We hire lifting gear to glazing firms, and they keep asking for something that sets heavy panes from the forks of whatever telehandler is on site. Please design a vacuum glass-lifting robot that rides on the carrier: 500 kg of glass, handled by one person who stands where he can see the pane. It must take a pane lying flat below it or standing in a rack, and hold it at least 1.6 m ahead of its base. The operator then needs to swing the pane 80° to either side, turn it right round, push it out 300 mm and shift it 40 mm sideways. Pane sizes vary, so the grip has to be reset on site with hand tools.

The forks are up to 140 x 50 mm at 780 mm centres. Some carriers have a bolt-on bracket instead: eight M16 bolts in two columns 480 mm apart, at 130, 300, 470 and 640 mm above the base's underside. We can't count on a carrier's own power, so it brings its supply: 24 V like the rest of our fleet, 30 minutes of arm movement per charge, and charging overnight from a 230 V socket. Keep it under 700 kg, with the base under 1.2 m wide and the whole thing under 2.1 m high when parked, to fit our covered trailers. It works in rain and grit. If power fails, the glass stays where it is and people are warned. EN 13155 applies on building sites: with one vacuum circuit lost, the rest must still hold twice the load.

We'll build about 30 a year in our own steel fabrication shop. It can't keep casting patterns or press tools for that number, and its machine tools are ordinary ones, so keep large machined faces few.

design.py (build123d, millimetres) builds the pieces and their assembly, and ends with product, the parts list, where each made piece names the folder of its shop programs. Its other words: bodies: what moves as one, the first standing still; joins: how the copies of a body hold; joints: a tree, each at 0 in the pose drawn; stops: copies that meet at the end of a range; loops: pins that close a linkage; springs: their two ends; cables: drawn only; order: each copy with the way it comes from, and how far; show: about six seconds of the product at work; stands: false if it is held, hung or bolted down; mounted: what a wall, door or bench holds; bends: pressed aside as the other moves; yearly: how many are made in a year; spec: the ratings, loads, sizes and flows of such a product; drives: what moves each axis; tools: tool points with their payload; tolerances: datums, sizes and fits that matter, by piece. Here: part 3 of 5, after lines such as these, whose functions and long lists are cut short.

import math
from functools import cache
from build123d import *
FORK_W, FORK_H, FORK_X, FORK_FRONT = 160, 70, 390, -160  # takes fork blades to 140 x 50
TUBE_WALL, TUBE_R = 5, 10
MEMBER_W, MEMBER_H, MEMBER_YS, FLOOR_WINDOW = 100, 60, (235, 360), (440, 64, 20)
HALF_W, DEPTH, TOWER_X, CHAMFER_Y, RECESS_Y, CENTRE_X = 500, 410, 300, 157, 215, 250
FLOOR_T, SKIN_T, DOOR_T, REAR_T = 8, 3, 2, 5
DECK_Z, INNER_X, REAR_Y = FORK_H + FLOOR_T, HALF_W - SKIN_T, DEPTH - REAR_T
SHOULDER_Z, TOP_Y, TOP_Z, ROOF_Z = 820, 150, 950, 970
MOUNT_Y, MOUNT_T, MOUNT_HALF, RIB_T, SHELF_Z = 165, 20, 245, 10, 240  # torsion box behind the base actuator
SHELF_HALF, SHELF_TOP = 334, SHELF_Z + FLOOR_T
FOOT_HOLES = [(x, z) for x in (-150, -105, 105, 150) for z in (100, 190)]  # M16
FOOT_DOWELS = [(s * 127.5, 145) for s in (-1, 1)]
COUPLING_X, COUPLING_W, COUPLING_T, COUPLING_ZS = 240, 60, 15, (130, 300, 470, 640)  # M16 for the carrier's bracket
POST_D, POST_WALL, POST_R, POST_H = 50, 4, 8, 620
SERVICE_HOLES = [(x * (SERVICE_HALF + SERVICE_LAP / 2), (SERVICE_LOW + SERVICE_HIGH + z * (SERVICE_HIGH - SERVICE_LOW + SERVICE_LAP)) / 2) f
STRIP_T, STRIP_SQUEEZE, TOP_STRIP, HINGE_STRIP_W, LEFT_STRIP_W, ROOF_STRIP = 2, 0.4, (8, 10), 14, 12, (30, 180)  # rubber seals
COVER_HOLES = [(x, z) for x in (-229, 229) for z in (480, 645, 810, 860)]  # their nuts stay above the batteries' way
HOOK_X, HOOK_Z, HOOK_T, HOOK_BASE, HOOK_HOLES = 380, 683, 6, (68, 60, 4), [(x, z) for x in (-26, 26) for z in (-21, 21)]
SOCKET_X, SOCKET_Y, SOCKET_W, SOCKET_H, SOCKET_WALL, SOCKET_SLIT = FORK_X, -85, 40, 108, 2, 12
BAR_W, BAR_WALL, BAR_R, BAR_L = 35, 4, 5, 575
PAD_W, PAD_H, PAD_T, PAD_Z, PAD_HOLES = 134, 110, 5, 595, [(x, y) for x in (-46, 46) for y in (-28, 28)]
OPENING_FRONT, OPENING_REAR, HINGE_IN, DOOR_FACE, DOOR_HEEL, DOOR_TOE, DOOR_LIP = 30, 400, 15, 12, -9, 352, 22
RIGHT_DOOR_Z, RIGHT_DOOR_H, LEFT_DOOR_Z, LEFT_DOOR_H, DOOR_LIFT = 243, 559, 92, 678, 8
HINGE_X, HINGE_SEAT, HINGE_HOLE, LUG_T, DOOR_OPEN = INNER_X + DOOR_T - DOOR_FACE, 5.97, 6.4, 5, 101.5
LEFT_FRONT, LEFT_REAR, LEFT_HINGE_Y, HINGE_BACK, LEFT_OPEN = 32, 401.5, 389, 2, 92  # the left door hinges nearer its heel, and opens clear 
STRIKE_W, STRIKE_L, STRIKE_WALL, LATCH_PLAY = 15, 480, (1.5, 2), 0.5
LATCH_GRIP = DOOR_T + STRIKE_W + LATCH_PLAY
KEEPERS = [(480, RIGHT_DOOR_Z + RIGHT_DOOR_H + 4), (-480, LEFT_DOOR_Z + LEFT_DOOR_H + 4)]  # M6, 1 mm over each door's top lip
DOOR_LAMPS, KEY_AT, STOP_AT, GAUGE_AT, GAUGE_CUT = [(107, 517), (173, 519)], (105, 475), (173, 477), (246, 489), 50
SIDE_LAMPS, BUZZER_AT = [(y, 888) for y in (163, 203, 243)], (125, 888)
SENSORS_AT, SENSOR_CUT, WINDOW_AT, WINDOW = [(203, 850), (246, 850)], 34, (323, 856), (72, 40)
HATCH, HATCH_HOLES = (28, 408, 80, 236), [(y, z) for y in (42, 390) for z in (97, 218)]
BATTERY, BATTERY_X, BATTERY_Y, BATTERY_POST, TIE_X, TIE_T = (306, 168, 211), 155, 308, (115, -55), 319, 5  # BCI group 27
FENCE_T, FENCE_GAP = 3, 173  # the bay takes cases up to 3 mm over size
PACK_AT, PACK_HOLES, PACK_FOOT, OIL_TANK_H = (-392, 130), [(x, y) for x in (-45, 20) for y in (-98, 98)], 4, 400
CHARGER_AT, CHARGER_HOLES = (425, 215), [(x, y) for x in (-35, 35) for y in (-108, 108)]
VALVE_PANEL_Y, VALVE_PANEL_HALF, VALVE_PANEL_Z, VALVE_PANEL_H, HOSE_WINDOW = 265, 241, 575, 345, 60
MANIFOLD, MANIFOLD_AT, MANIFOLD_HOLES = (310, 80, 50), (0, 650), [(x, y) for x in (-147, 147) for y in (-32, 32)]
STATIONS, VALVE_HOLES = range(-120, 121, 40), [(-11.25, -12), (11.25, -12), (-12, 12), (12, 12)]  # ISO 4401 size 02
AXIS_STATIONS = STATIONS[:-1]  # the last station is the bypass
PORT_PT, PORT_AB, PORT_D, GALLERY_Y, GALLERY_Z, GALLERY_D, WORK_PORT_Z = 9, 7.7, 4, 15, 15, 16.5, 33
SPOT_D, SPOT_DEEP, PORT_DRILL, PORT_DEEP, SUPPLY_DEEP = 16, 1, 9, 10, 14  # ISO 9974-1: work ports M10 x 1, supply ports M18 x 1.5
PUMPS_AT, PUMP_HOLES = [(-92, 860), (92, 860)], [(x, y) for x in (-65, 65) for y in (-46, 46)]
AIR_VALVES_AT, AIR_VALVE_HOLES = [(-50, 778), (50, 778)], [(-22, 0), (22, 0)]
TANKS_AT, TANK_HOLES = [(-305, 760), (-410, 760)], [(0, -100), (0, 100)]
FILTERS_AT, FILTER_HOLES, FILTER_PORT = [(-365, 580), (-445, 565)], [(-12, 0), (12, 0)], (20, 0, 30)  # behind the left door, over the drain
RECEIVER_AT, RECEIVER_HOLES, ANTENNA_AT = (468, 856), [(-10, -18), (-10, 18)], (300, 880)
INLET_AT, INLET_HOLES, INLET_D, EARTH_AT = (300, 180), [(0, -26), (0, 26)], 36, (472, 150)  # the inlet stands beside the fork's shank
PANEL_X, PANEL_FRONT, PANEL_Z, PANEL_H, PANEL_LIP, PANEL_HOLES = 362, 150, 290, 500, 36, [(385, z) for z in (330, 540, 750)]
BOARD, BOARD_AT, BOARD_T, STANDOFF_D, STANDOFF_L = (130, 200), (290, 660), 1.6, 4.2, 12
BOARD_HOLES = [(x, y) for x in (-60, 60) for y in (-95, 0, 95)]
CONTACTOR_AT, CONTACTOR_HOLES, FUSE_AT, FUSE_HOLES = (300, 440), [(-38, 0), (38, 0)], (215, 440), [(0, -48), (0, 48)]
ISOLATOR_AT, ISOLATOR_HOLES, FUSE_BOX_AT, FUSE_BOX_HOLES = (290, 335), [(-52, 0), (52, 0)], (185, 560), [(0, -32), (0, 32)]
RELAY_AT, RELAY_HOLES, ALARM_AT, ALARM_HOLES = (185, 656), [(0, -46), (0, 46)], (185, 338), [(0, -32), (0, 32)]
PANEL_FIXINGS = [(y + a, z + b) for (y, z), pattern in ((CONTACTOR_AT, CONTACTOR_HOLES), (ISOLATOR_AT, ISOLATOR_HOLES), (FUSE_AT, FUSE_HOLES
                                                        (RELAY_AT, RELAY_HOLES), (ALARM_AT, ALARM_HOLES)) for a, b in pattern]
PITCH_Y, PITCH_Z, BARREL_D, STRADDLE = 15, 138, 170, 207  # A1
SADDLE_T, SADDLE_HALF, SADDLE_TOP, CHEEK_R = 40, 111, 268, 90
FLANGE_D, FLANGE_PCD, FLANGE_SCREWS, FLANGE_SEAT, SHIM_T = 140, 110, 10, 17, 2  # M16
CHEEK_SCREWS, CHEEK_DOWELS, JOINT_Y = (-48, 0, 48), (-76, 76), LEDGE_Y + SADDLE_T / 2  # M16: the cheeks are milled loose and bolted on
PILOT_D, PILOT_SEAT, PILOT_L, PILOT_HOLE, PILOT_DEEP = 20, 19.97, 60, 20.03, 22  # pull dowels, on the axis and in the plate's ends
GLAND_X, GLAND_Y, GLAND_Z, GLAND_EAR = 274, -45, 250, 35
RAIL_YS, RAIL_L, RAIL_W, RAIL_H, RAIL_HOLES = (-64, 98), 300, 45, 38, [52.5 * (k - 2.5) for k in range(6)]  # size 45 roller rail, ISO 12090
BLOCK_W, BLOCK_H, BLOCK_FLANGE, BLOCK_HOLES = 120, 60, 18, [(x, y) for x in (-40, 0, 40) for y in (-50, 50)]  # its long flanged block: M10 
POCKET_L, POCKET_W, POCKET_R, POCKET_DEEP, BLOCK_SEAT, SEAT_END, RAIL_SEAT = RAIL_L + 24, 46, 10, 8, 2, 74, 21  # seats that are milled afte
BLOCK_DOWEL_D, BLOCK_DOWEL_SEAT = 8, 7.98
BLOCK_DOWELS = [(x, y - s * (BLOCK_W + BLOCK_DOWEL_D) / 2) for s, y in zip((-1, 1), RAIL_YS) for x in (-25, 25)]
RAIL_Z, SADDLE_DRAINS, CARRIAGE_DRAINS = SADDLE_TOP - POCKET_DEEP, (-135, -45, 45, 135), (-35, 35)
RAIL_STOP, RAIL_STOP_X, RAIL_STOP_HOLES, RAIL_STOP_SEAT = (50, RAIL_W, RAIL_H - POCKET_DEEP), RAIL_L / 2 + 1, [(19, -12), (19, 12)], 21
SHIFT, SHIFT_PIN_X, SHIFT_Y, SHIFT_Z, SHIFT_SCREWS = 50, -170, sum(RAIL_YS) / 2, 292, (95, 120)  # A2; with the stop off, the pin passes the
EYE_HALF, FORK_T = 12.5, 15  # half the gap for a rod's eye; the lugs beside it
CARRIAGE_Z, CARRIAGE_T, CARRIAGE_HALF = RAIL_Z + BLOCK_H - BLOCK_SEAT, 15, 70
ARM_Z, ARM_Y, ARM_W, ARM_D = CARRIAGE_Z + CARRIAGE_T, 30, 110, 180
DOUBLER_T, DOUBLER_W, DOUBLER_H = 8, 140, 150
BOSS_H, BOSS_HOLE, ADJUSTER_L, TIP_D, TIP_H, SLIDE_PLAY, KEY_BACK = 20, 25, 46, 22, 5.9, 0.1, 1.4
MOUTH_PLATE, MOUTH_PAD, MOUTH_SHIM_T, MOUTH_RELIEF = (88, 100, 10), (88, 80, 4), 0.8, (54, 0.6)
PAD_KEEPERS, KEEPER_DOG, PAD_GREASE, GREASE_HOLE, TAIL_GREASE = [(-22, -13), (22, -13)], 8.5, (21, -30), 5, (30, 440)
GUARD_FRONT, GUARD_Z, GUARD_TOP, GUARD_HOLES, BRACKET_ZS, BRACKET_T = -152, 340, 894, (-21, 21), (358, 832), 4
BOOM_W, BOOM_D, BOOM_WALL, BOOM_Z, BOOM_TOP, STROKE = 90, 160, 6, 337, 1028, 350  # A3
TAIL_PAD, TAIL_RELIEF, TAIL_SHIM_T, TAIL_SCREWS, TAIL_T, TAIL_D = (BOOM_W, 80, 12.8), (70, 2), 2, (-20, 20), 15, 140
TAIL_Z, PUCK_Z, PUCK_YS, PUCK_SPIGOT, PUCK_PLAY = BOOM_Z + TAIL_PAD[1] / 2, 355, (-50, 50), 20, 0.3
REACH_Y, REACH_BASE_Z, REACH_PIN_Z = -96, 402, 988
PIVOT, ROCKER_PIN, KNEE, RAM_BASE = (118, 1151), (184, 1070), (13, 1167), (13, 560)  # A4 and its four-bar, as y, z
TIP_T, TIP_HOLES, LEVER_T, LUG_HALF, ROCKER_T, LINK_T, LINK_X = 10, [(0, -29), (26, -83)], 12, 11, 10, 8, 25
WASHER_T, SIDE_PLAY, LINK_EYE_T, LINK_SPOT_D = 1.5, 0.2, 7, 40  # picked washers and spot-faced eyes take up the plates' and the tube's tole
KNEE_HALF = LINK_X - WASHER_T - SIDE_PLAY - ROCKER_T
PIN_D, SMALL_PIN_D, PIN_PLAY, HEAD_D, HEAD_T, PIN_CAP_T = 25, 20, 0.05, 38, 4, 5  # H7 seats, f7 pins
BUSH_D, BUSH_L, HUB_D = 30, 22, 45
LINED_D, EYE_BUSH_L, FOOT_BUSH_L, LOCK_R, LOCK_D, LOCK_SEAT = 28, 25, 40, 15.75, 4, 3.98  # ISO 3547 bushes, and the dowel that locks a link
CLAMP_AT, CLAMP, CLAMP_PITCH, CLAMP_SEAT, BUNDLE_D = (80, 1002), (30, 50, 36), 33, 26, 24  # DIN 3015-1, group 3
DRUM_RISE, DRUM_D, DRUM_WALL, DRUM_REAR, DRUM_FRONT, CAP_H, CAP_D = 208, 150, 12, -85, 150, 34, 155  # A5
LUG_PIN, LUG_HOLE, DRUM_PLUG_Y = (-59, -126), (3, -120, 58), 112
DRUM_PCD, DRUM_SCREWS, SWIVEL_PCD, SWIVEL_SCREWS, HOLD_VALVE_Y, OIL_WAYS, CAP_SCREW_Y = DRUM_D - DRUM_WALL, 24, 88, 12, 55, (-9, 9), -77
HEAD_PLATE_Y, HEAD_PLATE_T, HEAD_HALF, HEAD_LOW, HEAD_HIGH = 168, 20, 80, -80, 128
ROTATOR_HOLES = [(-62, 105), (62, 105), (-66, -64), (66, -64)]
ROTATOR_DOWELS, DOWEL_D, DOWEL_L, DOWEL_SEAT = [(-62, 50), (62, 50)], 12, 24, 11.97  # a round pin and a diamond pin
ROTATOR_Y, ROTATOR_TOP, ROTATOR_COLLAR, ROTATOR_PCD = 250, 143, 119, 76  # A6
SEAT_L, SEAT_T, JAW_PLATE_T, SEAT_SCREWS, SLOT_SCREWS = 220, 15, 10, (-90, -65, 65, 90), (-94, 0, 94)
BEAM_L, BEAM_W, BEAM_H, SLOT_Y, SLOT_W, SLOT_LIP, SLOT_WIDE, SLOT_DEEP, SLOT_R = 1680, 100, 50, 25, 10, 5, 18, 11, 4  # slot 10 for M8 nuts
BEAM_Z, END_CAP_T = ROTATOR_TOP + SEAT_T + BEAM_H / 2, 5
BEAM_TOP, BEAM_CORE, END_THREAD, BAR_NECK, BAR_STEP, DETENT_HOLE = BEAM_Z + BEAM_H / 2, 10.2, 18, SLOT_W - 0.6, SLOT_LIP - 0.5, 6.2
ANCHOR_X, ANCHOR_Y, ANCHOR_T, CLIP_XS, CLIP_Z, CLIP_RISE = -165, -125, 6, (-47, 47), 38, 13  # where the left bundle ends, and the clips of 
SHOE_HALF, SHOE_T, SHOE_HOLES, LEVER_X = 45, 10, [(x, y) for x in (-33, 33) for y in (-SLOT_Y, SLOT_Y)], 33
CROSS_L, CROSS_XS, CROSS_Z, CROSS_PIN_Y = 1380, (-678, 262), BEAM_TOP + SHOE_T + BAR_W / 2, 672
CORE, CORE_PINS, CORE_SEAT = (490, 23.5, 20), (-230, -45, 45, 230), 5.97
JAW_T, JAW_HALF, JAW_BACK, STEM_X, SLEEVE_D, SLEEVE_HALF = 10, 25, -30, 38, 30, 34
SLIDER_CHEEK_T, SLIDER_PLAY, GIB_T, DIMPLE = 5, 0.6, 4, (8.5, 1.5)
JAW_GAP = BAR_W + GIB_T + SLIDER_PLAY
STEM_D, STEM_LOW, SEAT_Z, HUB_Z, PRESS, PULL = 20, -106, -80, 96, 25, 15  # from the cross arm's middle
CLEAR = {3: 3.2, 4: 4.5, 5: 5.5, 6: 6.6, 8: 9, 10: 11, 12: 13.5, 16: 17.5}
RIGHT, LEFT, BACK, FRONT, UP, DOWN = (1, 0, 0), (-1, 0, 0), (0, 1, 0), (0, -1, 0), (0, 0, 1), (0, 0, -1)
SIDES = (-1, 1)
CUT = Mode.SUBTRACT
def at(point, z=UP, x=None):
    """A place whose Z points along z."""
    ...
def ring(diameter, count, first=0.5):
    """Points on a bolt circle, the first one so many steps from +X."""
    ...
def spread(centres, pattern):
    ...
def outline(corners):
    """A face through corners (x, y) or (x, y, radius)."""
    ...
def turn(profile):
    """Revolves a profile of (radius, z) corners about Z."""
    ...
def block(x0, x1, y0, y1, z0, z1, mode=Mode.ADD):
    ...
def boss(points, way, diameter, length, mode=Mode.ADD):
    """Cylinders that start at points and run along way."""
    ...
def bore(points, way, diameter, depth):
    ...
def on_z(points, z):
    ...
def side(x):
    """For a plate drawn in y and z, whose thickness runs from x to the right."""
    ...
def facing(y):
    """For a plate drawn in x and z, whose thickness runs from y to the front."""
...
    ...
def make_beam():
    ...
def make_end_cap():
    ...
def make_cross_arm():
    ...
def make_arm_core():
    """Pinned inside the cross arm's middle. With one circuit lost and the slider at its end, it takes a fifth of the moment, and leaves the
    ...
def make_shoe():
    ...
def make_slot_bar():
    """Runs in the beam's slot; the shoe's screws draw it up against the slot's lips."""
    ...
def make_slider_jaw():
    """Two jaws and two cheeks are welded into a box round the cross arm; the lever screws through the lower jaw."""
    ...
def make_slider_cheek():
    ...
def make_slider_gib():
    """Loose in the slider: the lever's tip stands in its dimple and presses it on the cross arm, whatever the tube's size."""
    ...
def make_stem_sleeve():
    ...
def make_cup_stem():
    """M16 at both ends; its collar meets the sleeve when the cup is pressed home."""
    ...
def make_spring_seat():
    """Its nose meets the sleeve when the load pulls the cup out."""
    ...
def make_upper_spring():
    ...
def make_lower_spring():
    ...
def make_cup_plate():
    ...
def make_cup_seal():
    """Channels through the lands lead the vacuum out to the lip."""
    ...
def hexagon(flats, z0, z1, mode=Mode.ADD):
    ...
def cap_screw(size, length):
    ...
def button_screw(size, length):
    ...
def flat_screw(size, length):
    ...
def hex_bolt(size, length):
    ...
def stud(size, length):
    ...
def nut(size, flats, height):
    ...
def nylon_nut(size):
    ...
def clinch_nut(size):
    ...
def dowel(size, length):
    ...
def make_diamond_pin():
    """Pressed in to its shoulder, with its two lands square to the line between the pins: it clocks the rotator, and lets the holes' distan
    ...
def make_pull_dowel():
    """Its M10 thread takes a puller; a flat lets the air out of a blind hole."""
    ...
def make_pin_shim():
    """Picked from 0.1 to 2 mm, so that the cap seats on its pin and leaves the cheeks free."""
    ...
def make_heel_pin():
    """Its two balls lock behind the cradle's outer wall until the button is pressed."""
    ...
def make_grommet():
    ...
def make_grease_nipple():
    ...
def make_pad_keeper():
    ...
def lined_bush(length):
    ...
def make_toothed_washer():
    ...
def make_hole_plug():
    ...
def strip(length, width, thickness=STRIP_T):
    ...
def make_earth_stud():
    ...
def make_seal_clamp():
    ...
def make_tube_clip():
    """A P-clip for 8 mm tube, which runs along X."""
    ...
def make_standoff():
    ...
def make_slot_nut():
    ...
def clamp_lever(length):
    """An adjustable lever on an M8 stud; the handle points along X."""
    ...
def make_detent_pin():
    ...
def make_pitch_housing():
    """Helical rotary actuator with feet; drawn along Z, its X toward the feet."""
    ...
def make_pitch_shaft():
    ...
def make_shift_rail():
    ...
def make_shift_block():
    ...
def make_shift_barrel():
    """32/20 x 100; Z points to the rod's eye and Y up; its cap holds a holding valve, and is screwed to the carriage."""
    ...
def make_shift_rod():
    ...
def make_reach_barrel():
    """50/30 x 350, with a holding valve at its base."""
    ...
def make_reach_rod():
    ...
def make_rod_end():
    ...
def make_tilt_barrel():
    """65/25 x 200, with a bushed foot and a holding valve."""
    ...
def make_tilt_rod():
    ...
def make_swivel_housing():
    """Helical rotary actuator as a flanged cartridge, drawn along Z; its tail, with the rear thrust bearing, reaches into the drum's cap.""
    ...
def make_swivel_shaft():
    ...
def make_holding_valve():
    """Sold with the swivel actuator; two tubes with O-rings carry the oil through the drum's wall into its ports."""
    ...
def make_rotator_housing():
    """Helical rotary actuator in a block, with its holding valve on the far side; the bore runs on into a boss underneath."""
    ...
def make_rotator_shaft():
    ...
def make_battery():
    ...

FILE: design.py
def make_power_pack():
    """Oil tank, pump block with relief valve and filter, and DC motor."""
    with BuildPart() as pack:
        extrude(outline([(-75, -85, 12), (75, -85, 12), (75, 85, 12), (-75, 85, 12)]), OIL_TANK_H)
        block(-68, 68, -107, 107, 0, PACK_FOOT)
        block(-55, 55, -55, 55, OIL_TANK_H, OIL_TANK_H + 55)
        boss([(0, 0, OIL_TANK_H + 55)], UP, 114, 190)
        boss([(s * 25, 0, OIL_TANK_H + 245) for s in SIDES], UP, 14, 14)
        boss([(-48, 70, OIL_TANK_H)], UP, 26, 22)
        boss([(x, 55, OIL_TANK_H + 30) for x in (5, 35)], BACK, 18, 14)
        bore(on_z(PACK_HOLES, 0), UP, CLEAR[6], PACK_FOOT)
    return pack.part


def make_directional_valve():
    with BuildPart() as valve:
        block(-18, 18, -22, 22, 0, 32)
        boss([(0, -72, 17)], BACK, 30, 144)
        for s in SIDES:
            block(-10, 10, s * 34, s * 58, 28, 48)
        bore(on_z(VALVE_HOLES, 0), UP, CLEAR[5], 33)
    return valve.part


def make_bypass_valve():
    """Open from P to T when dead; it closes as far as the axes ask for oil."""
    with BuildPart() as valve:
        block(-18, 18, -22, 22, 0, 32)
        boss([(0, 0, 17)], BACK, 30, 72)
        block(-10, 10, 34, 58, 28, 48)
        bore(on_z(VALVE_HOLES, 0), UP, CLEAR[5], 33)
    return valve.part


def make_port_fitting():
    with BuildPart() as fitting:
        hexagon(13, 0, 6)
        turn([(2, -8), (5, -8), (5, 0), (5.5, 0), (5.5, 18), (2, 18)])
        bore([(0, 0, 0)], UP, 4, 6)
    return fitting.part


def make_supply_fitting():
    with BuildPart() as fitting:
        hexagon(24, 0, 8)
        turn([(3, -12), (9, -12), (9, 0), (8, 0), (8, 18), (3, 18)])
        bore([(0, 0, 0)], UP, 6, 8)
    return fitting.part


def make_port_plug():
    with BuildPart() as plug:
        turn([(0, -12), (9, -12), (9, 0), (12, 0), (12, 5), (0, 5)])
        hexagon(8, -3, 5, CUT)
    return plug.part


def make_vacuum_pump():
    with BuildPart() as pump:
        block(-80, 80, -53, 53, 0, 12)
        boss([(-78, 0, 46)], RIGHT, 70, 100)
        block(20, 78, -38, 38, 12, 90)
        boss([(50, 0, 90)], UP, 14, 10)
        bore(on_z(PUMP_HOLES, 0), UP, CLEAR[6], 12)
    return pump.part


def make_air_valve():
    with BuildPart() as valve:
        block(-32, 32, -16, 16, 0, 34)
        boss([(0, 0, 34)], UP, 30, 36)
        bore(on_z(AIR_VALVE_HOLES, 0), UP, CLEAR[6], 34)
    return valve.part


def make_vacuum_tank():
    with BuildPart() as tank:
        revolve(Plane.XY.offset(55) * outline([(0, -145), (50, -145, 30), (50, 145, 30), (0, 145)]).face(), Axis((0, 0, 55), BACK))
        for _, y in TANK_HOLES:
            block(-20, 20, y - 12, y + 12, 0, 14)
        boss([(s * 12, 140, 55) for s in SIDES], BACK, 16, 17)
        bore(on_z(TANK_HOLES, 0), UP, 6, 12)
    return tank.part


def make_vacuum_filter():
    """First in the line from the cups: its bowl traps the water and grit that wet glass brings in, and is drained by the cock below."""
    with BuildPart() as trap:
        block(-20, 20, -15, 15, 0, 46)
        boss([(0, -15, 24)], FRONT, 38, 60)
        boss([(0, -75, 24)], FRONT, 10, 10)
        bore(on_z(FILTER_HOLES, 0), UP, 6, 12)
        bore([FILTER_PORT], LEFT, 10, 10)
    return trap.part


def make_load_switch():
    """Its contact needs no supply, and is closed while its cups hold a vacuum."""
    with BuildPart() as switch:
        hexagon(19, 0, 8)
        turn([(0, -8), (5, -8), (5, 0), (9, 0), (9, 8), (11, 9), (11, 32), (0, 32)])
    return switch.part


def make_charger():
    with BuildPart() as charger:
        block(-50, 50, -98, 98, 0, 60)
        block(-46, 46, -116, 116, 0, 3)
        for x in range(-40, 41, 16):
            block(x - 2, x + 2, -98, 98, 60, 70)
        bore(on_z(CHARGER_HOLES, 0), UP, CLEAR[6], 3)
    return charger.part


def make_mains_inlet():
    with BuildPart() as inlet:
        block(-24, 24, -33, 33, 0, 4)
        boss([(0, 0, -25)], UP, INLET_D, 45)
        bore([(0, 0, 20)], DOWN, 30, 25)
        boss(on_z(ring(16, 3), -5), UP, 4, 18)
        bore(on_z(INLET_HOLES, 0), UP, CLEAR[5], 4)
    return inlet.part


def make_contactor():
    with BuildPart() as contactor:
        block(-46, 46, -18, 18, 0, 3)
        block(-28, 28, -28, 28, 0, 52)
        boss([(0, s * 15, 52) for s in SIDES], UP, 12, 10)
        bore(on_z(CONTACTOR_HOLES, 0), UP, CLEAR[6], 3)
    return contactor.part


def make_fuse_holder():
    with BuildPart() as holder:
        block(-16, 16, -56, 56, 0, 3)
        block(-16, 16, -40, 40, 0, 26)
        boss([(0, s * 26, 26) for s in SIDES], UP, 12, 10)
        bore(on_z(FUSE_HOLES, 0), UP, CLEAR[6], 3)
    return holder.part

def make_isolator():
    with BuildPart() as isolator:
        block(-60, 60, -20, 20, 0, 3)
        block(-44, 44, -30, 30, 0, 45)
        boss([(s * 34, 0, 45) for s in SIDES], UP, 12, 10)
        boss([(0, 0, 45)], UP, 30, 15)
        block(-5, 5, -24, 24, 60, 78)
        bore(on_z(ISOLATOR_HOLES, 0), UP, CLEAR[6], 3)
    return isolator.part


def make_fuse_box():
    with BuildPart() as box:
        block(-14, 14, -40, 40, 0, 3)
        block(-22, 22, -24, 24, 0, 32)
        bore(on_z(FUSE_BOX_HOLES, 0), UP, CLEAR[6], 3)
    return box.part


def make_safety_relay():
    with BuildPart() as relay:
        block(-11, 11, -52, 52, 0, 3)
        block(-11, 11, -38, 38, 0, 66)
        bore(on_z(RELAY_HOLES, 0), UP, CLEAR[6], 3)
    return relay.part


def make_failure_alarm():
    """Sounds from a cell of its own when its supply or the controller's pulses stop, but only while a load switch is closed."""
    with BuildPart() as alarm:
        block(-14, 14, -40, 40, 0, 3)
        block(-22, 22, -24, 24, 0, 28)
        boss([(0, 0, 28)], UP, 30, 8)
        bore(on_z(ALARM_HOLES, 0), UP, CLEAR[6], 3)
    return alarm.part


def make_antenna():
    with BuildPart() as antenna:
        turn([(0, -16), (6, -16), (6, 0), (12, 0), (12, 6), (8, 10), (7, 50, 6), (0, 50)])
    return antenna.part


def make_receiver():
    """Its display looks through the tower's side."""
    face, middle = INNER_X - RECEIVER_AT[0], REAR_Y - WINDOW_AT[0]
    with BuildPart() as receiver:
        block(-face, face, -30, 30, 0, middle + 45)
        block(face, face + 2, 1 - WINDOW[1] / 2, WINDOW[1] / 2 - 1, middle + 1 - WINDOW[0] / 2, middle - 1 + WINDOW[0] / 2)
        bore(on_z(RECEIVER_HOLES, 0), UP, 6, 12)
    return receiver.part


def snap_in(cut, sheet, depth):
    """The body of a panel instrument, with a sprung barb on two sides."""
    half = cut / 2 - 0.15
    block(-half, half, -half, half, -depth, 0)
    for s in SIDES:
        extrude(Plane.XZ * outline([(s * (half - 1), -sheet - 0.05), (s * (half + 0.6), -sheet - 0.05), (s * (half - 0.1), -sheet - 8), (s * (half - 1), -sheet - 8)]), 5, both=True)


def make_vacuum_switch():
    with BuildPart() as switch:
        block(-20.5, 20.5, -22, 22, 0, 6)
        block(-12, 12, 0, 14, 5, 6, CUT)
        boss([(x, -11, 6) for x in (-10, 0, 10)], UP, 6, 1)
        snap_in(SENSOR_CUT, SKIN_T, 32)
    return switch.part


def make_battery_gauge():
    with BuildPart() as gauge:
        block(-30, 30, -30, 30, 0, 5)
        block(-22, 22, -22, 22, 4, 5, CUT)
        snap_in(GAUGE_CUT, DOOR_T, 40)
    return gauge.part


def make_panel_lamp():
    with BuildPart() as lamp:
        turn([(0, -24), (6, -24), (6, 0), (8.5, 0), (8.5, 3), (5, 4), (4, 7), (0, 7.5)])
    return lamp.part


def make_buzzer():
    with BuildPart() as buzzer:
        turn([(0, -24), (6, -24), (6, 0), (7.5, 0), (7.5, 3), (2, 3), (2, 0), (0, 0)])
    return buzzer.part


def make_beacon():
    with BuildPart() as beacon:
        turn([(0, -24), (11, -24), (11, 0), (35, 0), (35, 8), (33, 8), (32, 48, 26), (0, 48)])
    return beacon.part


def make_stop_button():
    with BuildPart() as button:
        turn([(0, -48), (10, -48), (10, -18), (11, -18), (11, 1.5), (15, 1.5), (15, 14), (11, 14), (11, 20), (19, 22), (19, 33, 5), (0, 35)])
    return button.part


def make_stop_collar():
    with BuildPart() as collar:
        turn([(11.2, 0), (30, 0), (30, 1.5), (11.2, 1.5)])
    return collar.part


def make_key_switch():
    with BuildPart() as switch:
        turn([(0, -48), (10, -48), (10, -18), (11, -18), (11, 0), (15, 0), (15, 10), (12, 16), (0, 16)])
        block(-1, 1, -4, 4, 16, 24)
        boss([(-2.5, 0, 33)], RIGHT, 24, 5)
    return switch.part


def latch_body(face):
    with BuildPart() as housing:
        extrude(face, 3)
        boss([(0, 0, 0)], DOWN, 22, 16.5)
        bore([(0, 0, 3)], DOWN, 14.1, 20)
        bore([(0, 0, 3)], DOWN, 17.1, 4.1)
    return housing.part


def make_latch_housing():
    return latch_body(outline([(-14, -19, 3), (14, -19, 3), (14, 19, 3), (-14, 19, 3)]))


def make_round_latch_housing():
    with BuildSketch() as face:
        Circle(14)
    return latch_body(face.sketch)


def make_latch_insert():
    back = -LATCH_GRIP
    with BuildPart() as insert:
        turn([(0, back), (7, back), (7, -1), (8.5, -1), (8.5, 2.5), (6, 2.5), (6, -1), (0, -1)])
        block(-3, 3, -3, 3, -1, 2.5)
        block(-3.5, 3.5, -3.5, 3.5, back - 2.8, back)
        bore([(0, 0, back - 2.8)], UP, 5, 11)
    return insert.part


def make_conduit_adaptor():
    """Turns the conduit down along the wall."""
    with BuildPart() as adaptor:
        extrude(outline([(-37, -37, 6), (37, -37, 6), (37, 37, 6), (-37, 37, 6)]), 4)
        extrude(Plane.YZ * outline([(-42, 4), (30, 4), (2, 56, 20), (-42, 56)]), 23, both=True)
        bore([(0, -42, 32)], BACK, 33, 12)
        bore([(0, 0, 0)], UP, 36, 20)
        bore(on_z(ADAPTOR_HOLES, 0), UP, CLEAR[6], 4)
    return adaptor.part


def make_conduit_coupling():
    """Joins the conduit to the arm's bundle; its foot lies on the saddle's cheek."""
    foot = STRADDLE + SADDLE_T - GLAND_X
    with BuildPart() as coupling:
        block(foot, foot + 5, -GLAND_EAR - 10, GLAND_EAR + 10, -12, 12)
        turn([(17, -82), (22, -82), (24, -78), (24, -45), (22, -45), (22, -38), (23.5, -36), (23.5, 30), (21, 32), (21, 36), (24, 38), (24, 62), (19, 70), (14, 70), (14, -60), (17, -60)])
        boss(on_z(ring(48, 12), -78), UP, 4, 33)  # the nut's ribs
        bore([(foot, s * GLAND_EAR, 0) for s in SIDES], RIGHT, CLEAR[8], 5)
    return coupling.part


def make_hose_clamp():
    width, length, height = CLAMP
    screws = [(0, s * CLAMP_PITCH / 2) for s in SIDES]
    with BuildPart() as clamp:  # DIN 3015-1, group 3
        Box(*CLAMP, align=(Align.CENTER, Align.CENTER, Align.MIN))
        bore([(-width / 2, 0, height / 2)], RIGHT, BUNDLE_D, width)
        bore(on_z(screws, 0), UP, CLEAR[6], height)
        bore(on_z(screws, CLAMP_SEAT), UP, 11, height)
        with BuildSketch(Plane.XY.offset(height / 2)):
            Rectangle(width, length)
            Rectangle(width - 2, length - 2, mode=CUT)
        extrude(amount=0.3, both=True, mode=CUT)
        with BuildSketch(Plane.XY.offset(height)):
            with GridLocations(14, 10, 2, 2):
                Rectangle(12, 8)
        extrude(amount=-4, mode=CUT)
    return clamp.part


def make_beam_elbow():
    """A push-in elbow for 8 mm tube, whose neck reaches through the slot; the tube leaves along X."""
    with BuildPart() as elbow:
        turn([(0, -7), (4, -7), (4, 0), (4.7, 0), (4.7, SLOT_DEEP + 1), (7.5, SLOT_DEEP + 1), (7.5, 30), (0, 30)])
        boss([(0, 0, 22)], RIGHT, 13, 26)
        bore([(0, 0, -7)], UP, 5, 31)
        bore([(0, 0, 22)], RIGHT, 5, 26)
    return elbow.part


if __name__ == "__main__":
    pitch_axis, door_face = at((0, PITCH_Y, PITCH_Z), RIGHT, BACK), RIGHT_DOOR * Pos(0, 0, DOOR_FACE)
    shift_axis, reach_axis, drum_axis = at((0, SHIFT_Y, SHIFT_Z), LEFT, FRONT), Pos(0, REACH_Y, REACH_BASE_Z), DRUM * Rot(-90, 0, 0)
    right_lugs = [RIGHT_DOOR * Pos(0, y - LUG_T, 0) * Rot(-90, 0, 0) for y in (0, RIGHT_DOOR_H - DOOR_T)]
    left_lugs = [LEFT_HINGE * Pos(0, y - LUG_T, 0) * Rot(-90, 0, 0) for y in (0, LEFT_DOOR_H - DOOR_T)]
    lamps = [on_side(*p) for p in SIDE_LAMPS] + [door_face * Pos(*p) for p in DOOR_LAMPS]
    galleries = [BANK * at((s * MANIFOLD[0] / 2, y * GALLERY_Y, GALLERY_Z), (s, 0, 0), UP) for s in SIDES for y in SIDES]
    work_ports = [BANK * at((x, s * (MANIFOLD[1] / 2 - SPOT_DEEP), WORK_PORT_Z), (0, s, 0)) for x in AXIS_STATIONS for s in SIDES]
    linings = [place * Pos(0, 0, DOOR_FACE - DOOR_T - STRIP_T) for place in (RIGHT_DOOR, LEFT_DOOR)]
    door_tops = [place * at(((DOOR_HEEL + DOOR_TOE) / 2, high, DOOR_FACE - TOP_STRIP[0] / 2), BACK, RIGHT) for place, high in ((RIGHT_DOOR, RIGHT_DOOR_H), (LEFT_DOOR, LEFT_DOOR_H))]
    roof_y, antenna, earth = (RECESS_Y + DEPTH) / 2, at((ANTENNA_AT[0], DEPTH, ANTENNA_AT[1]), BACK), on_rear_wall(*EARTH_AT)
    hooks = [Pos(s * HOOK_X, 0, HOOK_Z) * Rot(0, 90 - 90 * s, 0) for s in SIDES]
    backings = [place * Pos(0, 0, -TUBE_WALL - MOUTH_PLATE[2]) for place in MOUTH_PADS]
    board = on_panel(*BOARD_AT) * Pos(0, 0, STANDOFF_L - SKIN_T)
    tips = [place * Pos(0, 0, TIP_H + SLIDE_PLAY - (ARM_W - BOOM_W) / 2 + (KEY_BACK - MOUTH_PLATE[2]) * (place is ADJUSTERS[-1])) for place in ADJUSTERS]
    rotator_pins = [HEAD * at((x, HEAD_PLATE_Y + HEAD_PLATE_T - DOWEL_L / 2, z), BACK, RIGHT) for x, z in ROTATOR_DOWELS]
    anchor_plate = BEAM * Pos(ANCHOR_X, 0, BEAM_Z - BEAM_H / 2)
    beam_sides = [BEAM * at((0, s * BEAM_W / 2, ROTATOR_TOP), (0, s, 0), (-s, 0, 0)) for s in SIDES]
    beam_ends = [BEAM * at((s * BEAM_L / 2, 0, BEAM_Z), (s, 0, 0), BACK) for s in SIDES]
    shoes = [place * Pos(0, 0, -BAR_W / 2 - SHOE_T) for place in CROSS_ARMS]
    behind_sheet = [*(at((s * HOOK_X + x, SKIN_T, HOOK_Z + z), BACK) for s in SIDES for x, z in HOOK_HOLES), *(at((x, RECESS_Y + 2 * SKIN_T, z), BACK) for x, z in COVER_HOLES),
                    *(at((INNER_X, *p), LEFT) for p in HATCH_HOLES), *(at(spot(place, *p, -SKIN_T), BACK) for place in ADAPTORS for p in ADAPTOR_HOLES),
                    *(at((PANEL_X, *p), LEFT) for p in PANEL_FIXINGS), *(at((x, REAR_Y - SKIN_T, z), FRONT) for x, z in PANEL_HOLES),
                    *(at((x, VALVE_PANEL_Y - SKIN_T, z), FRONT) for points in PANEL_MOUNTS.values() for x, z in points)]
    flip, battery_top = Rot(180, 0, 0), SHELF_TOP + BATTERY[2]
    fork_tube, member, rib, coupling_bar, heel_cradle, shim = make_fork_tube(), make_cross_member(), make_rib(), make_coupling_bar(), make_heel_cradle(), make_flange_shim()
    long_lug, short_lug, strike, cam, hook, socket = make_long_hinge_lug(), make_short_hinge_lug(), make_door_strike(), make_latch_cam(), make_hook_bracket(), make_socket()
    support_bar, support_plate, support_pad, fence, post, hook_base = make_support_bar(), make_support_plate(), make_support_pad(), make_battery_fence(), make_coupling_post(), make_hook_base()
    cheek, anchor, doubler, adjuster_boss, cylinder_lug, bracket = make_saddle_cheek(), make_shift_anchor(), make_foot_doubler(), make_adjuster_boss(), make_cylinder_lug(), make_guard_bracket()
    adjuster, tip, puck, tip_cheek, rocker, link = make_adjuster(), make_wear_tip(), make_wear_puck(), make_tip_cheek(), make_rocker(), make_link()
    pivot_hub, hub_bush, pivot_pin, link_pin, fork_pin, pin_cap, spacer = make_pivot_hub(), make_bush(), make_pivot_pin(), make_link_pin(), make_fork_pin(), make_pin_cap(), make_eye_spacer()
    drum_lug, beam_clamp, end_cap, cross_arm, shoe, slot_bar, jaw = make_drum_lug(), make_beam_clamp(), make_end_cap(), make_cross_arm(), make_shoe(), make_slot_bar(), make_slider_jaw()
    sleeve, stem, seat, upper_spring, lower_spring, cup_plate, seal = make_stem_sleeve(), make_cup_stem(), make_spring_seat(), make_upper_spring(), make_lower_spring(), make_cup_plate(), make_cup_seal()
    standoff, slot_nut, detent_pin, nipple, rail, runner = make_standoff(), make_slot_nut(), make_detent_pin(), make_grease_nipple(), make_shift_rail(), make_shift_block()
    battery, valve, fitting, plug, pump, air_valve, tank = make_battery(), make_directional_valve(), make_port_fitting(), make_port_plug(), make_vacuum_pump(), make_air_valve(), make_vacuum_tank()
    trap, sensor, lamp, beacon, latch_housing, latch_insert = make_vacuum_filter(), make_vacuum_switch(), make_panel_lamp(), make_beacon(), make_latch_housing(), make_latch_insert()
    adaptor, coupling, hose_clamp, elbow, hole_plug, round_housing = make_conduit_adaptor(), make_conduit_coupling(), make_hose_clamp(), make_beam_elbow(), make_hole_plug(), make_round_latch_housing()
    mouth_pad, mouth_shim, keeper, tail_pad, tail_shim, ram_boss = make_mouth_pad(), make_mouth_shim(), make_pad_keeper(), make_tail_pad(), make_tail_shim(), make_ram_boss()
    slider_cheek, gib, seal_clamp, tube_clip, supply_fitting = make_slider_cheek(), make_slider_gib(), make_seal_clamp(), make_tube_clip(), make_supply_fitting()
    heel_pin, load_switch, pull_dowel, rail_stop = make_heel_pin(), make_load_switch(), make_pull_dowel(), make_rail_stop()
    thrust_washer, pin_shim, arm_core = make_thrust_washer(), make_pin_shim(), make_arm_core()

    assembly = Compound(children=[
        *[Pos(s * FORK_X, DEPTH, FORK_H / 2) * Rot(90, 0, 0) * fork_tube for s in SIDES],  # Fork tube
        *[side(FORK_W / 2 - FORK_X) * Pos(y, FORK_H - MEMBER_H / 2) * member for y in MEMBER_YS],  # Cross member
        Pos(0, 0, FORK_H) * make_floor(),  # Floor-1
        facing(MOUNT_Y + MOUNT_T) * make_mount_plate(),  # Mount plate-1
        *[side(x) * Pos((MOUNT_Y + MOUNT_T + REAR_Y) / 2, (DECK_Z + SHELF_Z) / 2) * rib for x in (-MOUNT_HALF, MOUNT_HALF - RIB_T)],  # Rib
        Pos(0, 0, SHELF_Z) * make_shelf(),  # Shelf-1
        facing(DEPTH) * make_rear_wall(),  # Rear wall-1
        *[Pos(s * COUPLING_X, DEPTH + POST_D / 2, FORK_H) * post for s in SIDES],  # Coupling post
        *[facing(DEPTH + POST_D + COUPLING_T) * Pos(s * COUPLING_X, 0) * coupling_bar for s in SIDES],  # Coupling bar
        *[at((x, DEPTH, z), BACK) * hole_plug for x, z in FOOT_HOLES],  # Hole plug
        facing(DEPTH + STRIP_T) * make_hatch_seal(),  # Hatch seal-1
        facing(DEPTH + STRIP_T - STRIP_SQUEEZE + DOOR_T) * make_service_hatch(),  # Service hatch-1
        *[at((x, DEPTH + STRIP_T - STRIP_SQUEEZE + DOOR_T, z), BACK) * button_screw(6, 10) for x, z in SERVICE_HOLES],  # Service screw
        *[side(s * FORK_X) * Pos(DEPTH, 0) * heel_cradle for s in SIDES],  # Heel cradle
        *[place * heel_pin for place in HEEL_PINS],  # Heel pin
        Pos() * make_left_skin(),  # Left skin-1
        Pos() * make_right_skin(),  # Right skin-1
        Pos() * make_left_inner_wall(),  # Left inner wall-1
        Pos() * make_right_inner_wall(),  # Right inner wall-1
        Pos() * make_valve_panel(),  # Valve panel-1
        side(-HALF_W) * make_left_side(),  # Left side-1
        side(INNER_X) * make_right_side(),  # Right side-1
        *[place * long_lug for place in right_lugs],  # Long hinge lug
        *[place * short_lug for place in left_lugs],  # Short hinge lug
        *[place * clinch_nut(6) for place in behind_sheet],  # Clinch nut
        *[place * dowel(6, 12) for place in right_lugs + left_lugs],  # Hinge pin
        Pos(INNER_X - STRIKE_W / 2, REAR_Y - STRIKE_W / 2, RIGHT_DOOR_Z + 30) * strike,  # Door strike-1
        Pos(STRIKE_W / 2 - INNER_X, LEFT_FRONT + 10 - STRIKE_W / 2, LEFT_DOOR_Z + 70) * strike,  # Door strike-2
        *[at((s * SOCKET_X, SOCKET_Y, FORK_H), UP, (s, 0, 0)) * socket for s in SIDES],  # Socket
        *[Pos(s * SOCKET_X, SOCKET_Y, FORK_H) * support_bar for s in SIDES],  # Support bar
        *[place * support_plate for place in PADS],  # Support plate
        *[place * Pos(0, 0, PAD_T) * support_pad for place in PADS],  # Support pad
        *[place * Pos(*p, 2 * PAD_T - 0.1) * flat_screw(5, 10) for place in PADS for p in PAD_HOLES],  # Pad screw
        *[facing(0) * Pos(s * HOOK_X, HOOK_Z) * hook_base for s in SIDES],  # Hook base
        *[place * Pos(0, 0, -HOOK_T / 2) * hook for place in hooks],  # Hook bracket
        *[at((s * HOOK_X + x, -HOOK_BASE[2], HOOK_Z + z), FRONT) * button_screw(6, 12) for s in SIDES for x, z in HOOK_HOLES],  # Hook screw
        Pos() * make_centre_cover(),  # Centre cover-1
        *[at((s * CENTRE_X, roof_y, under_roof(roof_y)), (0, ROOF_Z - TOP_Z, RECESS_Y - DEPTH), RIGHT) * strip(*ROOF_STRIP) for s in SIDES],  # Roof seal
        *[at((x, RECESS_Y, z), FRONT) * button_screw(6, 10) for x, z in COVER_HOLES],  # Cover screw
        *[place * adaptor for place in ADAPTORS],  # Conduit adaptor
        *[place * Pos(*p, 4) * button_screw(6, 12) for place in ADAPTORS for p in ADAPTOR_HOLES],  # Adaptor screw
        side(HALF_W) * make_charger_hatch(),  # Charger hatch-1
        *[on_side(*p) * Pos(0, 0, DOOR_T) * button_screw(6, 10) for p in HATCH_HOLES],  # Hatch screw
        RIGHT_DOOR * make_right_door(),  # Right door-1
        LEFT_DOOR * make_left_door(),  # Left door-1
        *[place * strip(DOOR_TOE - DOOR_HEEL, *TOP_STRIP) for place in door_tops],  # Door top seal
        linings[0] * Pos(DOOR_HEEL - 1, RIGHT_DOOR_H / 2 + 2) * strip(HINGE_STRIP_W, RIGHT_DOOR_H - 20),  # Right hinge seal-1
        linings[1] * Pos(DOOR_HEEL - 0.5, LEFT_DOOR_H / 2 + 2) * strip(LEFT_STRIP_W, LEFT_DOOR_H - 20),  # Left hinge seal-1
        *[at((x, DEPTH, z), BACK) * button_screw(6, 25) for x, z in KEEPERS],  # Door keeper
        *[place * latch_housing for place in LATCHES[:2]],  # Latch housing
        *[place * round_housing for place in LATCHES[2:]],  # Round latch housing
        *[place * latch_insert for place in LATCHES],  # Latch insert
        *[place * Pos(0, 0, -DOOR_T) * Rot(180, 0, 30) * nut(22, 27, 6) for place in LATCHES],  # Latch nut
        *[place * Pos(0, 0, -LATCH_GRIP - SKIN_T) * cam for place in LATCHES],  # Latch cam
        *[place * Pos(0, 0, -LATCH_GRIP - SKIN_T) * flip * button_screw(5, 8) for place in LATCHES],  # Cam screw
        BEACONS[0] * beacon,  # Green beacon-1
        BEACONS[1] * beacon,  # Red beacon-1
        *[place * Pos(0, 0, -SKIN_T) * flip * nut(22, 27, 6) for place in BEACONS],  # Beacon nut
        *[place * lamp for place in lamps],  # Panel lamp
        on_side(*BUZZER_AT) * make_buzzer(),  # Buzzer-1
        *[place * Pos(0, 0, -t) * flip * nut(12, 18, 6) for place, t in zip([*lamps, on_side(*BUZZER_AT)], (SKIN_T, SKIN_T, SKIN_T, DOOR_T, DOOR_T, SKIN_T))],  # Lamp nut
        antenna * make_antenna(),  # Antenna-1
        antenna * Pos(0, 0, -REAR_T) * flip * nut(12, 18, 6),  # Antenna nut-1
        *[on_side(*p) * sensor for p in SENSORS_AT],  # Vacuum switch
        door_face * Pos(*GAUGE_AT) * make_battery_gauge(),  # Battery gauge-1
        door_face * Pos(*KEY_AT) * make_key_switch(),  # Key switch-1
        door_face * Pos(*STOP_AT) * make_stop_button(),  # Stop button-1
        door_face * Pos(*STOP_AT) * make_stop_collar(),  # Stop collar-1
        *[door_face * Pos(*p, -DOOR_T) * flip * nut(22, 27, 6) for p in (KEY_AT, STOP_AT)],  # Switch nut
        *[Pos(s * BATTERY_X, BATTERY_Y, SHELF_TOP) * battery for s in SIDES],  # Battery
        *[facing(y) * Pos(0, SHELF_TOP) * fence for y in (BATTERY_Y - FENCE_GAP / 2, BATTERY_Y + FENCE_GAP / 2 + FENCE_T)],  # Battery fence
        Pos(0, BATTERY_Y, battery_top) * make_battery_tie(),  # Battery tie-1
        *[Pos(s * TIE_X, BATTERY_Y, SHELF_Z + 240) * stud(8, 240) for s in SIDES],  # Tie rod
        *[Pos(s * TIE_X, BATTERY_Y, battery_top + TIE_T) * nylon_nut(8) for s in SIDES],  # Tie nut
        Pos(*PACK_AT, DECK_Z) * make_power_pack(),  # Power pack-1
        *[Pos(*p, DECK_Z + PACK_FOOT) * cap_screw(6, 10) for p in spread([PACK_AT], PACK_HOLES)],  # Pack screw
        BANK * make_manifold(),  # Manifold-1
        *[BANK * Pos(*p, MANIFOLD[2]) * cap_screw(6, 60) for p in MANIFOLD_HOLES],  # Manifold screw
        *[place * valve for place in VALVES[:-1]],  # Directional valve
        VALVES[-1] * make_bypass_valve(),  # Bypass valve-1
        *[place * Pos(*p, 32) * cap_screw(5, 40) for place in VALVES for p in VALVE_HOLES],  # Valve screw
        *[place * supply_fitting for place in galleries[2:]],  # Supply fitting
        *[place * fitting for place in work_ports],  # Port fitting
        *[place * plug for place in galleries[:2]],  # Port plug
        *[on_valve_panel(*p) * pump for p in PUMPS_AT],  # Vacuum pump
        *[on_valve_panel(*p) * Pos(0, 0, 12) * cap_screw(6, 20) for p in PANEL_MOUNTS["Pump"]],  # Pump screw
        *[on_valve_panel(*p) * air_valve for p in AIR_VALVES_AT],  # Air valve
        *[on_valve_panel(*p) * Pos(0, 0, 34) * cap_screw(6, 45) for p in PANEL_MOUNTS["Air valve"]],  # Air valve screw
        *[on_rear_wall(*p) * tank for p in TANKS_AT],  # Vacuum tank
        *[on_rear_wall(*p) * trap for p in FILTERS_AT],  # Vacuum filter
        *[place * load_switch for place in LOAD_SWITCHES],  # Load switch
        on_rear_wall(*RECEIVER_AT) * make_receiver(),  # Radio receiver-1
        *[at((x, DEPTH, z), BACK) * button_screw(6, 16) for x, z in REAR_FIXINGS],  # Rear screw
        earth * make_earth_stud(),  # Earth stud-1
        earth * make_toothed_washer(),  # Earth washer-1
        *[earth * Pos(0, 0, 2.1 + 5.2 * k) * nut(6, 10, 5.2) for k in (0, 1)],  # Earth nut
        Pos(*CHARGER_AT, DECK_Z) * make_charger(),  # Charger-1
        *[Pos(*p, DECK_Z + 3) * button_screw(6, 10) for p in spread([CHARGER_AT], CHARGER_HOLES)],  # Charger screw
        at((INLET_AT[0], DEPTH, INLET_AT[1]), BACK, RIGHT) * make_mains_inlet(),  # Mains inlet-1
        *[at((x, DEPTH + 4, z), BACK) * button_screw(5, 10) for x, z in spread([INLET_AT], INLET_HOLES)],  # Inlet screw
        Pos() * make_electric_panel(),  # Electric panel-1

        *[on_panel(*p) * Pos(0, 0, -SKIN_T) * standoff for p in spread([BOARD_AT], BOARD_HOLES)],  # Standoff
        board * make_controller_board(),  # Controller board-1
        *[board * Pos(*p, BOARD_T) * cap_screw(3, 8) for p in BOARD_HOLES],  # Board screw
        on_panel(*CONTACTOR_AT) * make_contactor(),  # Contactor-1
        on_panel(*FUSE_AT) * make_fuse_holder(),  # Main fuse-1
        on_panel(*ISOLATOR_AT) * make_isolator(),  # Isolator-1
        on_panel(*FUSE_BOX_AT) * make_fuse_box(),  # Fuse box-1
        on_panel(*RELAY_AT) * make_safety_relay(),  # Safety relay-1
        on_panel(*ALARM_AT) * make_failure_alarm(),  # Failure alarm-1
        *[on_panel(*p) * Pos(0, 0, 3) * button_screw(6, 10) for p in PANEL_FIXINGS],  # Panel screw

        pitch_axis * make_pitch_housing(),  # Pitch actuator housing-1
        *[at((x, MOUNT_Y + MOUNT_T, z), BACK) * cap_screw(16, 45) for x, z in FOOT_HOLES],  # Foot screw
        *[at((x, MOUNT_Y - 12, z), BACK) * dowel(DOWEL_D, DOWEL_L) for x, z in FOOT_DOWELS],  # Foot dowel
        pitch_axis * make_pitch_shaft(),  # Pitch actuator shaft-1
        *[place * cheek for place in CHEEKS],  # Saddle cheek
        *[place * Pos(0, 0, -SHIM_T) * shim for place in CHEEKS],  # Flange shim
        *[place * Pos(0, 0, SADDLE_T - PILOT_L) * pull_dowel for place in CHEEKS],  # Saddle pilot
        *[place * Pos(x, JOINT_Y, SADDLE_T - PILOT_L) * pull_dowel for place in CHEEKS for x in CHEEK_DOWELS],  # Cheek dowel
        *[place * Pos(x, JOINT_Y, SADDLE_T - FLANGE_SEAT) * cap_screw(16, 45) for place in CHEEKS for x in CHEEK_SCREWS],  # Cheek screw
        *[place * Pos(*p, SADDLE_T - FLANGE_SEAT) * cap_screw(16, 45) for place in CHEEKS for p in ring(FLANGE_PCD, FLANGE_SCREWS)],  # Saddle screw
        Pos(0, 0, SADDLE_TOP - SADDLE_T) * make_saddle_plate(),  # Saddle plate-1
        *[place * coupling for place in GLANDS],  # Conduit coupling
        *[at((s * (STRADDLE + SADDLE_T + 5), GLAND_Y + e * GLAND_EAR, GLAND_Z), (s, 0, 0)) * cap_screw(8, 16) for s in SIDES for e in SIDES],  # Coupling screw
        *[facing(y) * Pos(SHIFT_PIN_X, SHIFT_Z) * anchor for y in (SHIFT_Y - EYE_HALF, SHIFT_Y + EYE_HALF + FORK_T)],  # Shift anchor
        *[Pos(0, y, RAIL_Z) * rail for y in RAIL_YS],  # Shift rail
        *[Pos(x, y, RAIL_Z + RAIL_SEAT) * cap_screw(12, 40) for y in RAIL_YS for x in RAIL_HOLES],  # Rail screw
        *[place * rail_stop for place in RAIL_STOPS],  # Rail stop
        *[place * Pos(*p, RAIL_STOP_SEAT) * cap_screw(8, 35) for place in RAIL_STOPS for p in RAIL_STOP_HOLES],  # Rail stop screw
        shift_axis * make_shift_rod(),  # Shift cylinder rod-1

        *[Pos(0, y, RAIL_Z) * runner for y in RAIL_YS],  # Shift block
        *[Pos(*p, RAIL_Z + BLOCK_H - BLOCK_FLANGE) * flip * cap_screw(10, 30) for p in spread([(0, y) for y in RAIL_YS], BLOCK_HOLES)],  # Block screw
        shift_axis * make_shift_barrel(),  # Shift cylinder barrel-1
        *[Pos(x, SHIFT_Y, ARM_Z) * cap_screw(12, 30) for x in SHIFT_SCREWS],  # Cylinder screw
        Pos(0, 0, CARRIAGE_Z) * make_carriage(),  # Carriage-1
        *[Pos(*p, CARRIAGE_Z - 4) * dowel(BLOCK_DOWEL_D, 16) for p in BLOCK_DOWELS],  # Block dowel
        Pos(0, ARM_Y, ARM_Z) * make_outer_tube(),  # Outer tube-1
        *[side(x) * Pos(ARM_Y + 5, ARM_Z) * doubler for x in (-ARM_W / 2 - DOUBLER_T, ARM_W / 2)],  # Foot doubler
        *[place * adjuster_boss for place in ADJUSTERS],  # Adjuster boss
        backings[0] * make_mouth_plate(),  # Mouth plate-1
        backings[1] * make_rear_doubler(),  # Rear doubler-1
        *[place * mouth_shim for place in MOUTH_PADS],  # Mouth shim
        *[place * Pos(0, 0, MOUTH_SHIM_T) * mouth_pad for place in MOUTH_PADS],  # Mouth pad
        *[backings[0] * Pos(*p, -1.5) * flip * keeper for p in PAD_KEEPERS],  # Pad keeper
        *[place * nipple for place in (*(plate * Pos(*PAD_GREASE) * flip for plate in backings), *TAIL_NIPPLES)],  # Slide nipple
        *[place * adjuster for place in tips],  # Adjuster
        *[place * tip for place in tips],  # Wear tip
        *[place * Pos(0, 0, BOSS_H) * nut(24, 36, 12) for place in ADJUSTERS],  # Lock nut
        *[side(x) * Pos(REACH_Y, REACH_BASE_Z) * cylinder_lug for x in (-EYE_HALF - FORK_T, EYE_HALF)],  # Cylinder lug
        *[Pos(0, GUARD_FRONT + DOOR_T, z) * bracket for z in BRACKET_ZS],  # Guard bracket
        *[at((x, GUARD_FRONT + DOOR_T + BRACKET_T, z), BACK) * clinch_nut(5) for z in BRACKET_ZS for x in GUARD_HOLES],  # Guard nut
        Pos(0, GUARD_FRONT, GUARD_Z) * make_hose_guard(),  # Hose guard-1
        *[at((x, GUARD_FRONT, z), FRONT) * button_screw(5, 8) for x in GUARD_HOLES for z in BRACKET_ZS],  # Guard screw
        reach_axis * make_reach_barrel(),  # Reach cylinder barrel-1

        reach_axis * make_reach_rod(),  # Reach cylinder rod-1
        Pos(0, REACH_Y, REACH_PIN_Z) * make_rod_end(),  # Rod end-1
        *[at((s * (EYE_HALF + 0.1), REACH_Y, REACH_PIN_Z), (s, 0, 0)) * spacer for s in SIDES],  # Eye spacer
        Pos(0, ARM_Y, BOOM_Z) * make_inner_tube(),  # Inner tube-1
        at(GROMMET, BACK) * make_grommet(),  # Grommet-1
        Pos(0, ARM_Y, TAIL_Z - TAIL_T / 2) * make_tail_plate(),  # Tail plate-1
        *[place * tail_shim for place in TAIL_PADS],  # Tail shim
        *[place * Pos(0, 0, TAIL_SHIM_T) * tail_pad for place in TAIL_PADS],  # Tail pad
        *[place * Pos(x, 0, TAIL_SHIM_T + TAIL_PAD[2] - TAIL_RELIEF[1] - 0.1) * flat_screw(8, 25) for place in TAIL_PADS for x in TAIL_SCREWS],  # Tail screw
        *[place * puck for place in PUCKS],  # Wear puck
        *[side(x) * Pos(*PIVOT) * tip_cheek for x in (-BOOM_W / 2 - TIP_T, BOOM_W / 2)],  # Tip cheek
        Pos(0, REACH_Y, REACH_PIN_Z) * Rot(59, 0, 0) * Pos(0, 40, 18) * make_tip_bridge(),  # Tip bridge-1
        *[place * hose_clamp for place in CLAMPS],  # Hose clamp
        *[place * Pos(0, s * CLAMP_PITCH / 2, CLAMP_SEAT) * cap_screw(6, 35) for place in CLAMPS for s in SIDES],  # Clamp screw
        *[at((s * BOOM_W / 2, *RAM_BASE), (s, 0, 0)) * ram_boss for s in SIDES],  # Ram boss
        RAM_PIN * make_ram_pin(),  # Ram pin-1
        at((-FOOT_BUSH_L / 2, *RAM_BASE), RIGHT) * lined_bush(FOOT_BUSH_L),  # Foot bush-1
        at((-EYE_BUSH_L / 2, *KNEE), RIGHT) * lined_bush(EYE_BUSH_L),  # Eye bush-1
        RAM * make_tilt_barrel(),  # Tilt cylinder barrel-1
        RAM * make_tilt_rod(),  # Tilt cylinder rod-1
        *[side(x) * Pos(*ROCKER_PIN) * rocker for x in (-KNEE_HALF - ROCKER_T, KNEE_HALF)],  # Rocker
        side(-LINK_X) * LINK * Pos(LINK_L, 0) * Rot(0, 180, 0) * link,  # Link-1
        side(LINK_X) * LINK * link,  # Link-2
        *[place * thrust_washer for place in THRUST_WASHERS],  # Thrust washer
        *[side(-PIVOT_HUB_L / 2) * Pos(*p) * pivot_hub for p in (PIVOT, ROCKER_PIN)],  # Pivot hub
        side(-LINK_HUB_L / 2) * Pos(*LINK_PIN) * make_link_hub(),  # Link hub-1
        *[place * hub_bush for place in BUSHES],  # Bush
        *[at((s * (KNEE_HALF + ROCKER_T), *KNEE), (-s, 0, 0)) * lined_bush(ROCKER_T) for s in SIDES],  # Knee bush
        *[at((0, y + HUB_D / 2, z), BACK) * nipple for y, z in (PIVOT, LINK_PIN, ROCKER_PIN)],  # Grease nipple
        *[place * pivot_pin for place in PIVOT_PINS],  # Pivot pin
        *[place * Pos(0, 0, z) * pin_shim for place in PIVOT_PINS for z in (-TIP_GRIP, -WASHER_T)],  # Pin shim
        *[place * link_pin for place in LINK_PINS],  # Link pin
        *[place * Pos(LOCK_R, 0, HEAD_T - 10) * dowel(LOCK_D, 10) for place in LINK_PINS],  # Lock dowel
        *[place * fork_pin for place in FORK_PINS],  # Fork pin
        *[place * pin_cap for place in PIN_CAPS],  # Pin cap
        *[place * Pos(0, 0, PIN_CAP_T - 0.1) * flat_screw(6, 16) for place in PIN_CAPS],  # Pin screw

        drum_axis * make_drum(),  # Drum-1
        *[DRUM * side(x) * drum_lug for x in (-LUG_HALF - LEVER_T, LUG_HALF)],  # Drum lug
        DRUM * at((0, DRUM_REAR, 0), FRONT) * make_drum_cap(),  # Drum cap-1
        *[DRUM * at((x, y, z), (x, 0, z)) * Pos(0, 0, 0.2) * stud(6, 12) for x, y, z in CAP_SCREWS],  # Cap set screw
        DRUM * at((-DRUM_D / 2, DRUM_PLUG_Y, 0), LEFT) * button_screw(6, 10),  # Drum plug-1
        drum_axis * make_swivel_housing(),  # Swivel actuator housing-1
        *[drum_axis * Pos(*p, DRUM_FRONT + 7.5) * cap_screw(6, 20) for p in ring(DRUM_PCD, DRUM_SCREWS)],  # Drum screw
        DRUM * Pos(0, HOLD_VALVE_Y, 0) * make_holding_valve(),  # Holding valve-1
        *[DRUM * Pos(0, HOLD_VALVE_Y + s * 25, DRUM_D / 2 + 20) * cap_screw(6, 30) for s in SIDES],  # Holding valve screw
        HEAD * Rot(-90, 0, 0) * make_swivel_shaft(),  # Swivel actuator shaft-1
        HEAD * facing(HEAD_PLATE_Y + HEAD_PLATE_T) * make_head_plate(),  # Head plate-1
        *[HEAD * at((x, HEAD_PLATE_Y + HEAD_PLATE_T - 10.5, z), BACK) * cap_screw(10, 25) for x, z in ring(SWIVEL_PCD, SWIVEL_SCREWS)],  # Head screw
        *[place * dowel(DOWEL_D, DOWEL_L) for place in (rotator_pins[0], BEAM * Pos(0, 0, ROTATOR_TOP + 0.5))],  # Dowel
        rotator_pins[1] * make_diamond_pin(),  # Diamond pin-1
        HEAD * Pos(0, ROTATOR_Y, 0) * make_rotator_housing(),  # Rotator housing-1
        *[HEAD * at((x, HEAD_PLATE_Y + 10.5, z), FRONT) * cap_screw(10, 25) for x, z in ROTATOR_HOLES],  # Rotator screw

        BEAM * make_rotator_shaft(),  # Rotator shaft-1
        BEAM * Pos(0, 0, ROTATOR_TOP) * make_beam_seat(),  # Beam seat-1
        *[BEAM * Pos(*p, ROTATOR_TOP + SEAT_T - 0.1) * flat_screw(10, 30) for p in ring(ROTATOR_PCD, 6)],  # Seat screw
        BEAM * Pos(0, 0, BEAM_Z) * make_beam(),  # Beam-1
        *[place * beam_clamp for place in beam_sides],  # Beam clamp
        *[place * Pos(x, SEAT_T / 2, JAW_PLATE_T) * cap_screw(8, 20) for place in beam_sides for x in SEAT_SCREWS],  # Beam clamp screw
        *[place * Pos(x, BEAM_Z - ROTATOR_TOP, 0) * slot_nut for place in beam_sides for x in SLOT_SCREWS],  # Slot nut
        BEAM * Pos(0, SLOT_Y, BEAM_TOP) * slot_nut,  # Stop nut-1
        *[place * Pos(x, BEAM_Z - ROTATOR_TOP, JAW_PLATE_T) * cap_screw(8, 20) for place in beam_sides for x in SLOT_SCREWS],  # Slot screw
        *[place * end_cap for place in beam_ends],  # End cap
        *[place * Pos(s * SLOT_Y, 0, END_CAP_T) * hex_bolt(12, 20) for place in beam_ends for s in SIDES],  # End bolt
        BEAM * Pos(0, SLOT_Y, BEAM_TOP) * cap_screw(8, 10),  # Stop screw-1
        *[place * elbow for place in ELBOWS],  # Beam elbow
        anchor_plate * Pos(0, 0, -ANCHOR_T) * make_bundle_bracket(),  # Bundle bracket-1
        *[anchor_plate * Pos(0, s * SLOT_Y, 0) * flip * slot_nut for s in SIDES],  # Bracket nut
        *[anchor_plate * Pos(0, s * SLOT_Y, -ANCHOR_T) * flip * cap_screw(8, 16) for s in SIDES],  # Bracket screw
        *[beam_sides[0] * Pos(x, CLIP_Z, JAW_PLATE_T) * Rot(0, 0, 180) * tube_clip for x in CLIP_XS],  # Tube clip
        *[beam_sides[0] * Pos(x, CLIP_Z, JAW_PLATE_T + 1) * button_screw(5, 8) for x in CLIP_XS],  # Clip screw
        *[place * Rot(90, 0, 0) * cross_arm for place in CROSS_ARMS],  # Cross arm
        *[place * side(-CORE[2] / 2) * arm_core for place in CROSS_ARMS],  # Arm core
        *[place * side(-16) * Pos(y, 0) * dowel(6, 32) for place in CROSS_ARMS for y in CORE_PINS],  # Core pin
        *[place * shoe for place in shoes],  # Shoe
        *[place * Pos(0, s * SLOT_Y, BAR_STEP - SLOT_LIP) * slot_bar for place in shoes for s in SIDES],  # Slot bar
        *[place * Pos(*p, SHOE_T) * cap_screw(8, 20) for place in shoes for p in SHOE_HOLES],  # Shoe screw
        *[place * Pos(LEVER_X, 0, 12) * clamp_lever(12) for place in shoes],  # Shoe lever
        *[place * Pos(0, s * CROSS_PIN_Y, 0) * Rot(180 * (arm == 0), 0, 0) * Pos(0, 0, BAR_W / 2) * detent_pin for arm, place in enumerate(CROSS_ARMS) for s in SIDES],  # Detent pin
        *[place * Pos(0, 0, z) * jaw for place in CLAMPED for z in (BAR_W / 2 - JAW_GAP - JAW_T, BAR_W / 2)],  # Slider jaw
        *[place * at((s * (BAR_W + SLIDER_PLAY) / 2, 0, (BAR_W - JAW_GAP) / 2), (s, 0, 0), BACK) * slider_cheek for place in CLAMPED for s in SIDES],  # Slider cheek
        *[place * Pos(0, 0, -BAR_W / 2) * flip * gib for place in CLAMPED],  # Slider gib
        *[place * sleeve for place in STEMS],  # Stem sleeve
        *[place * Pos(0, 0, DIMPLE[1] - BAR_W / 2 - GIB_T - 16) * Rot(180, 0, 175) * clamp_lever(16) for place in CLAMPED],  # Slider lever
        *[place * stem for place in STEMS],  # Cup stem
        *[place * Pos(0, 0, SLEEVE_HALF) * upper_spring for place in STEMS],  # Upper spring
        *[place * Pos(0, 0, SEAT_Z) * lower_spring for place in STEMS],  # Lower spring
        *[place * Pos(0, 0, SEAT_Z) * seat for place in STEMS],  # Spring seat
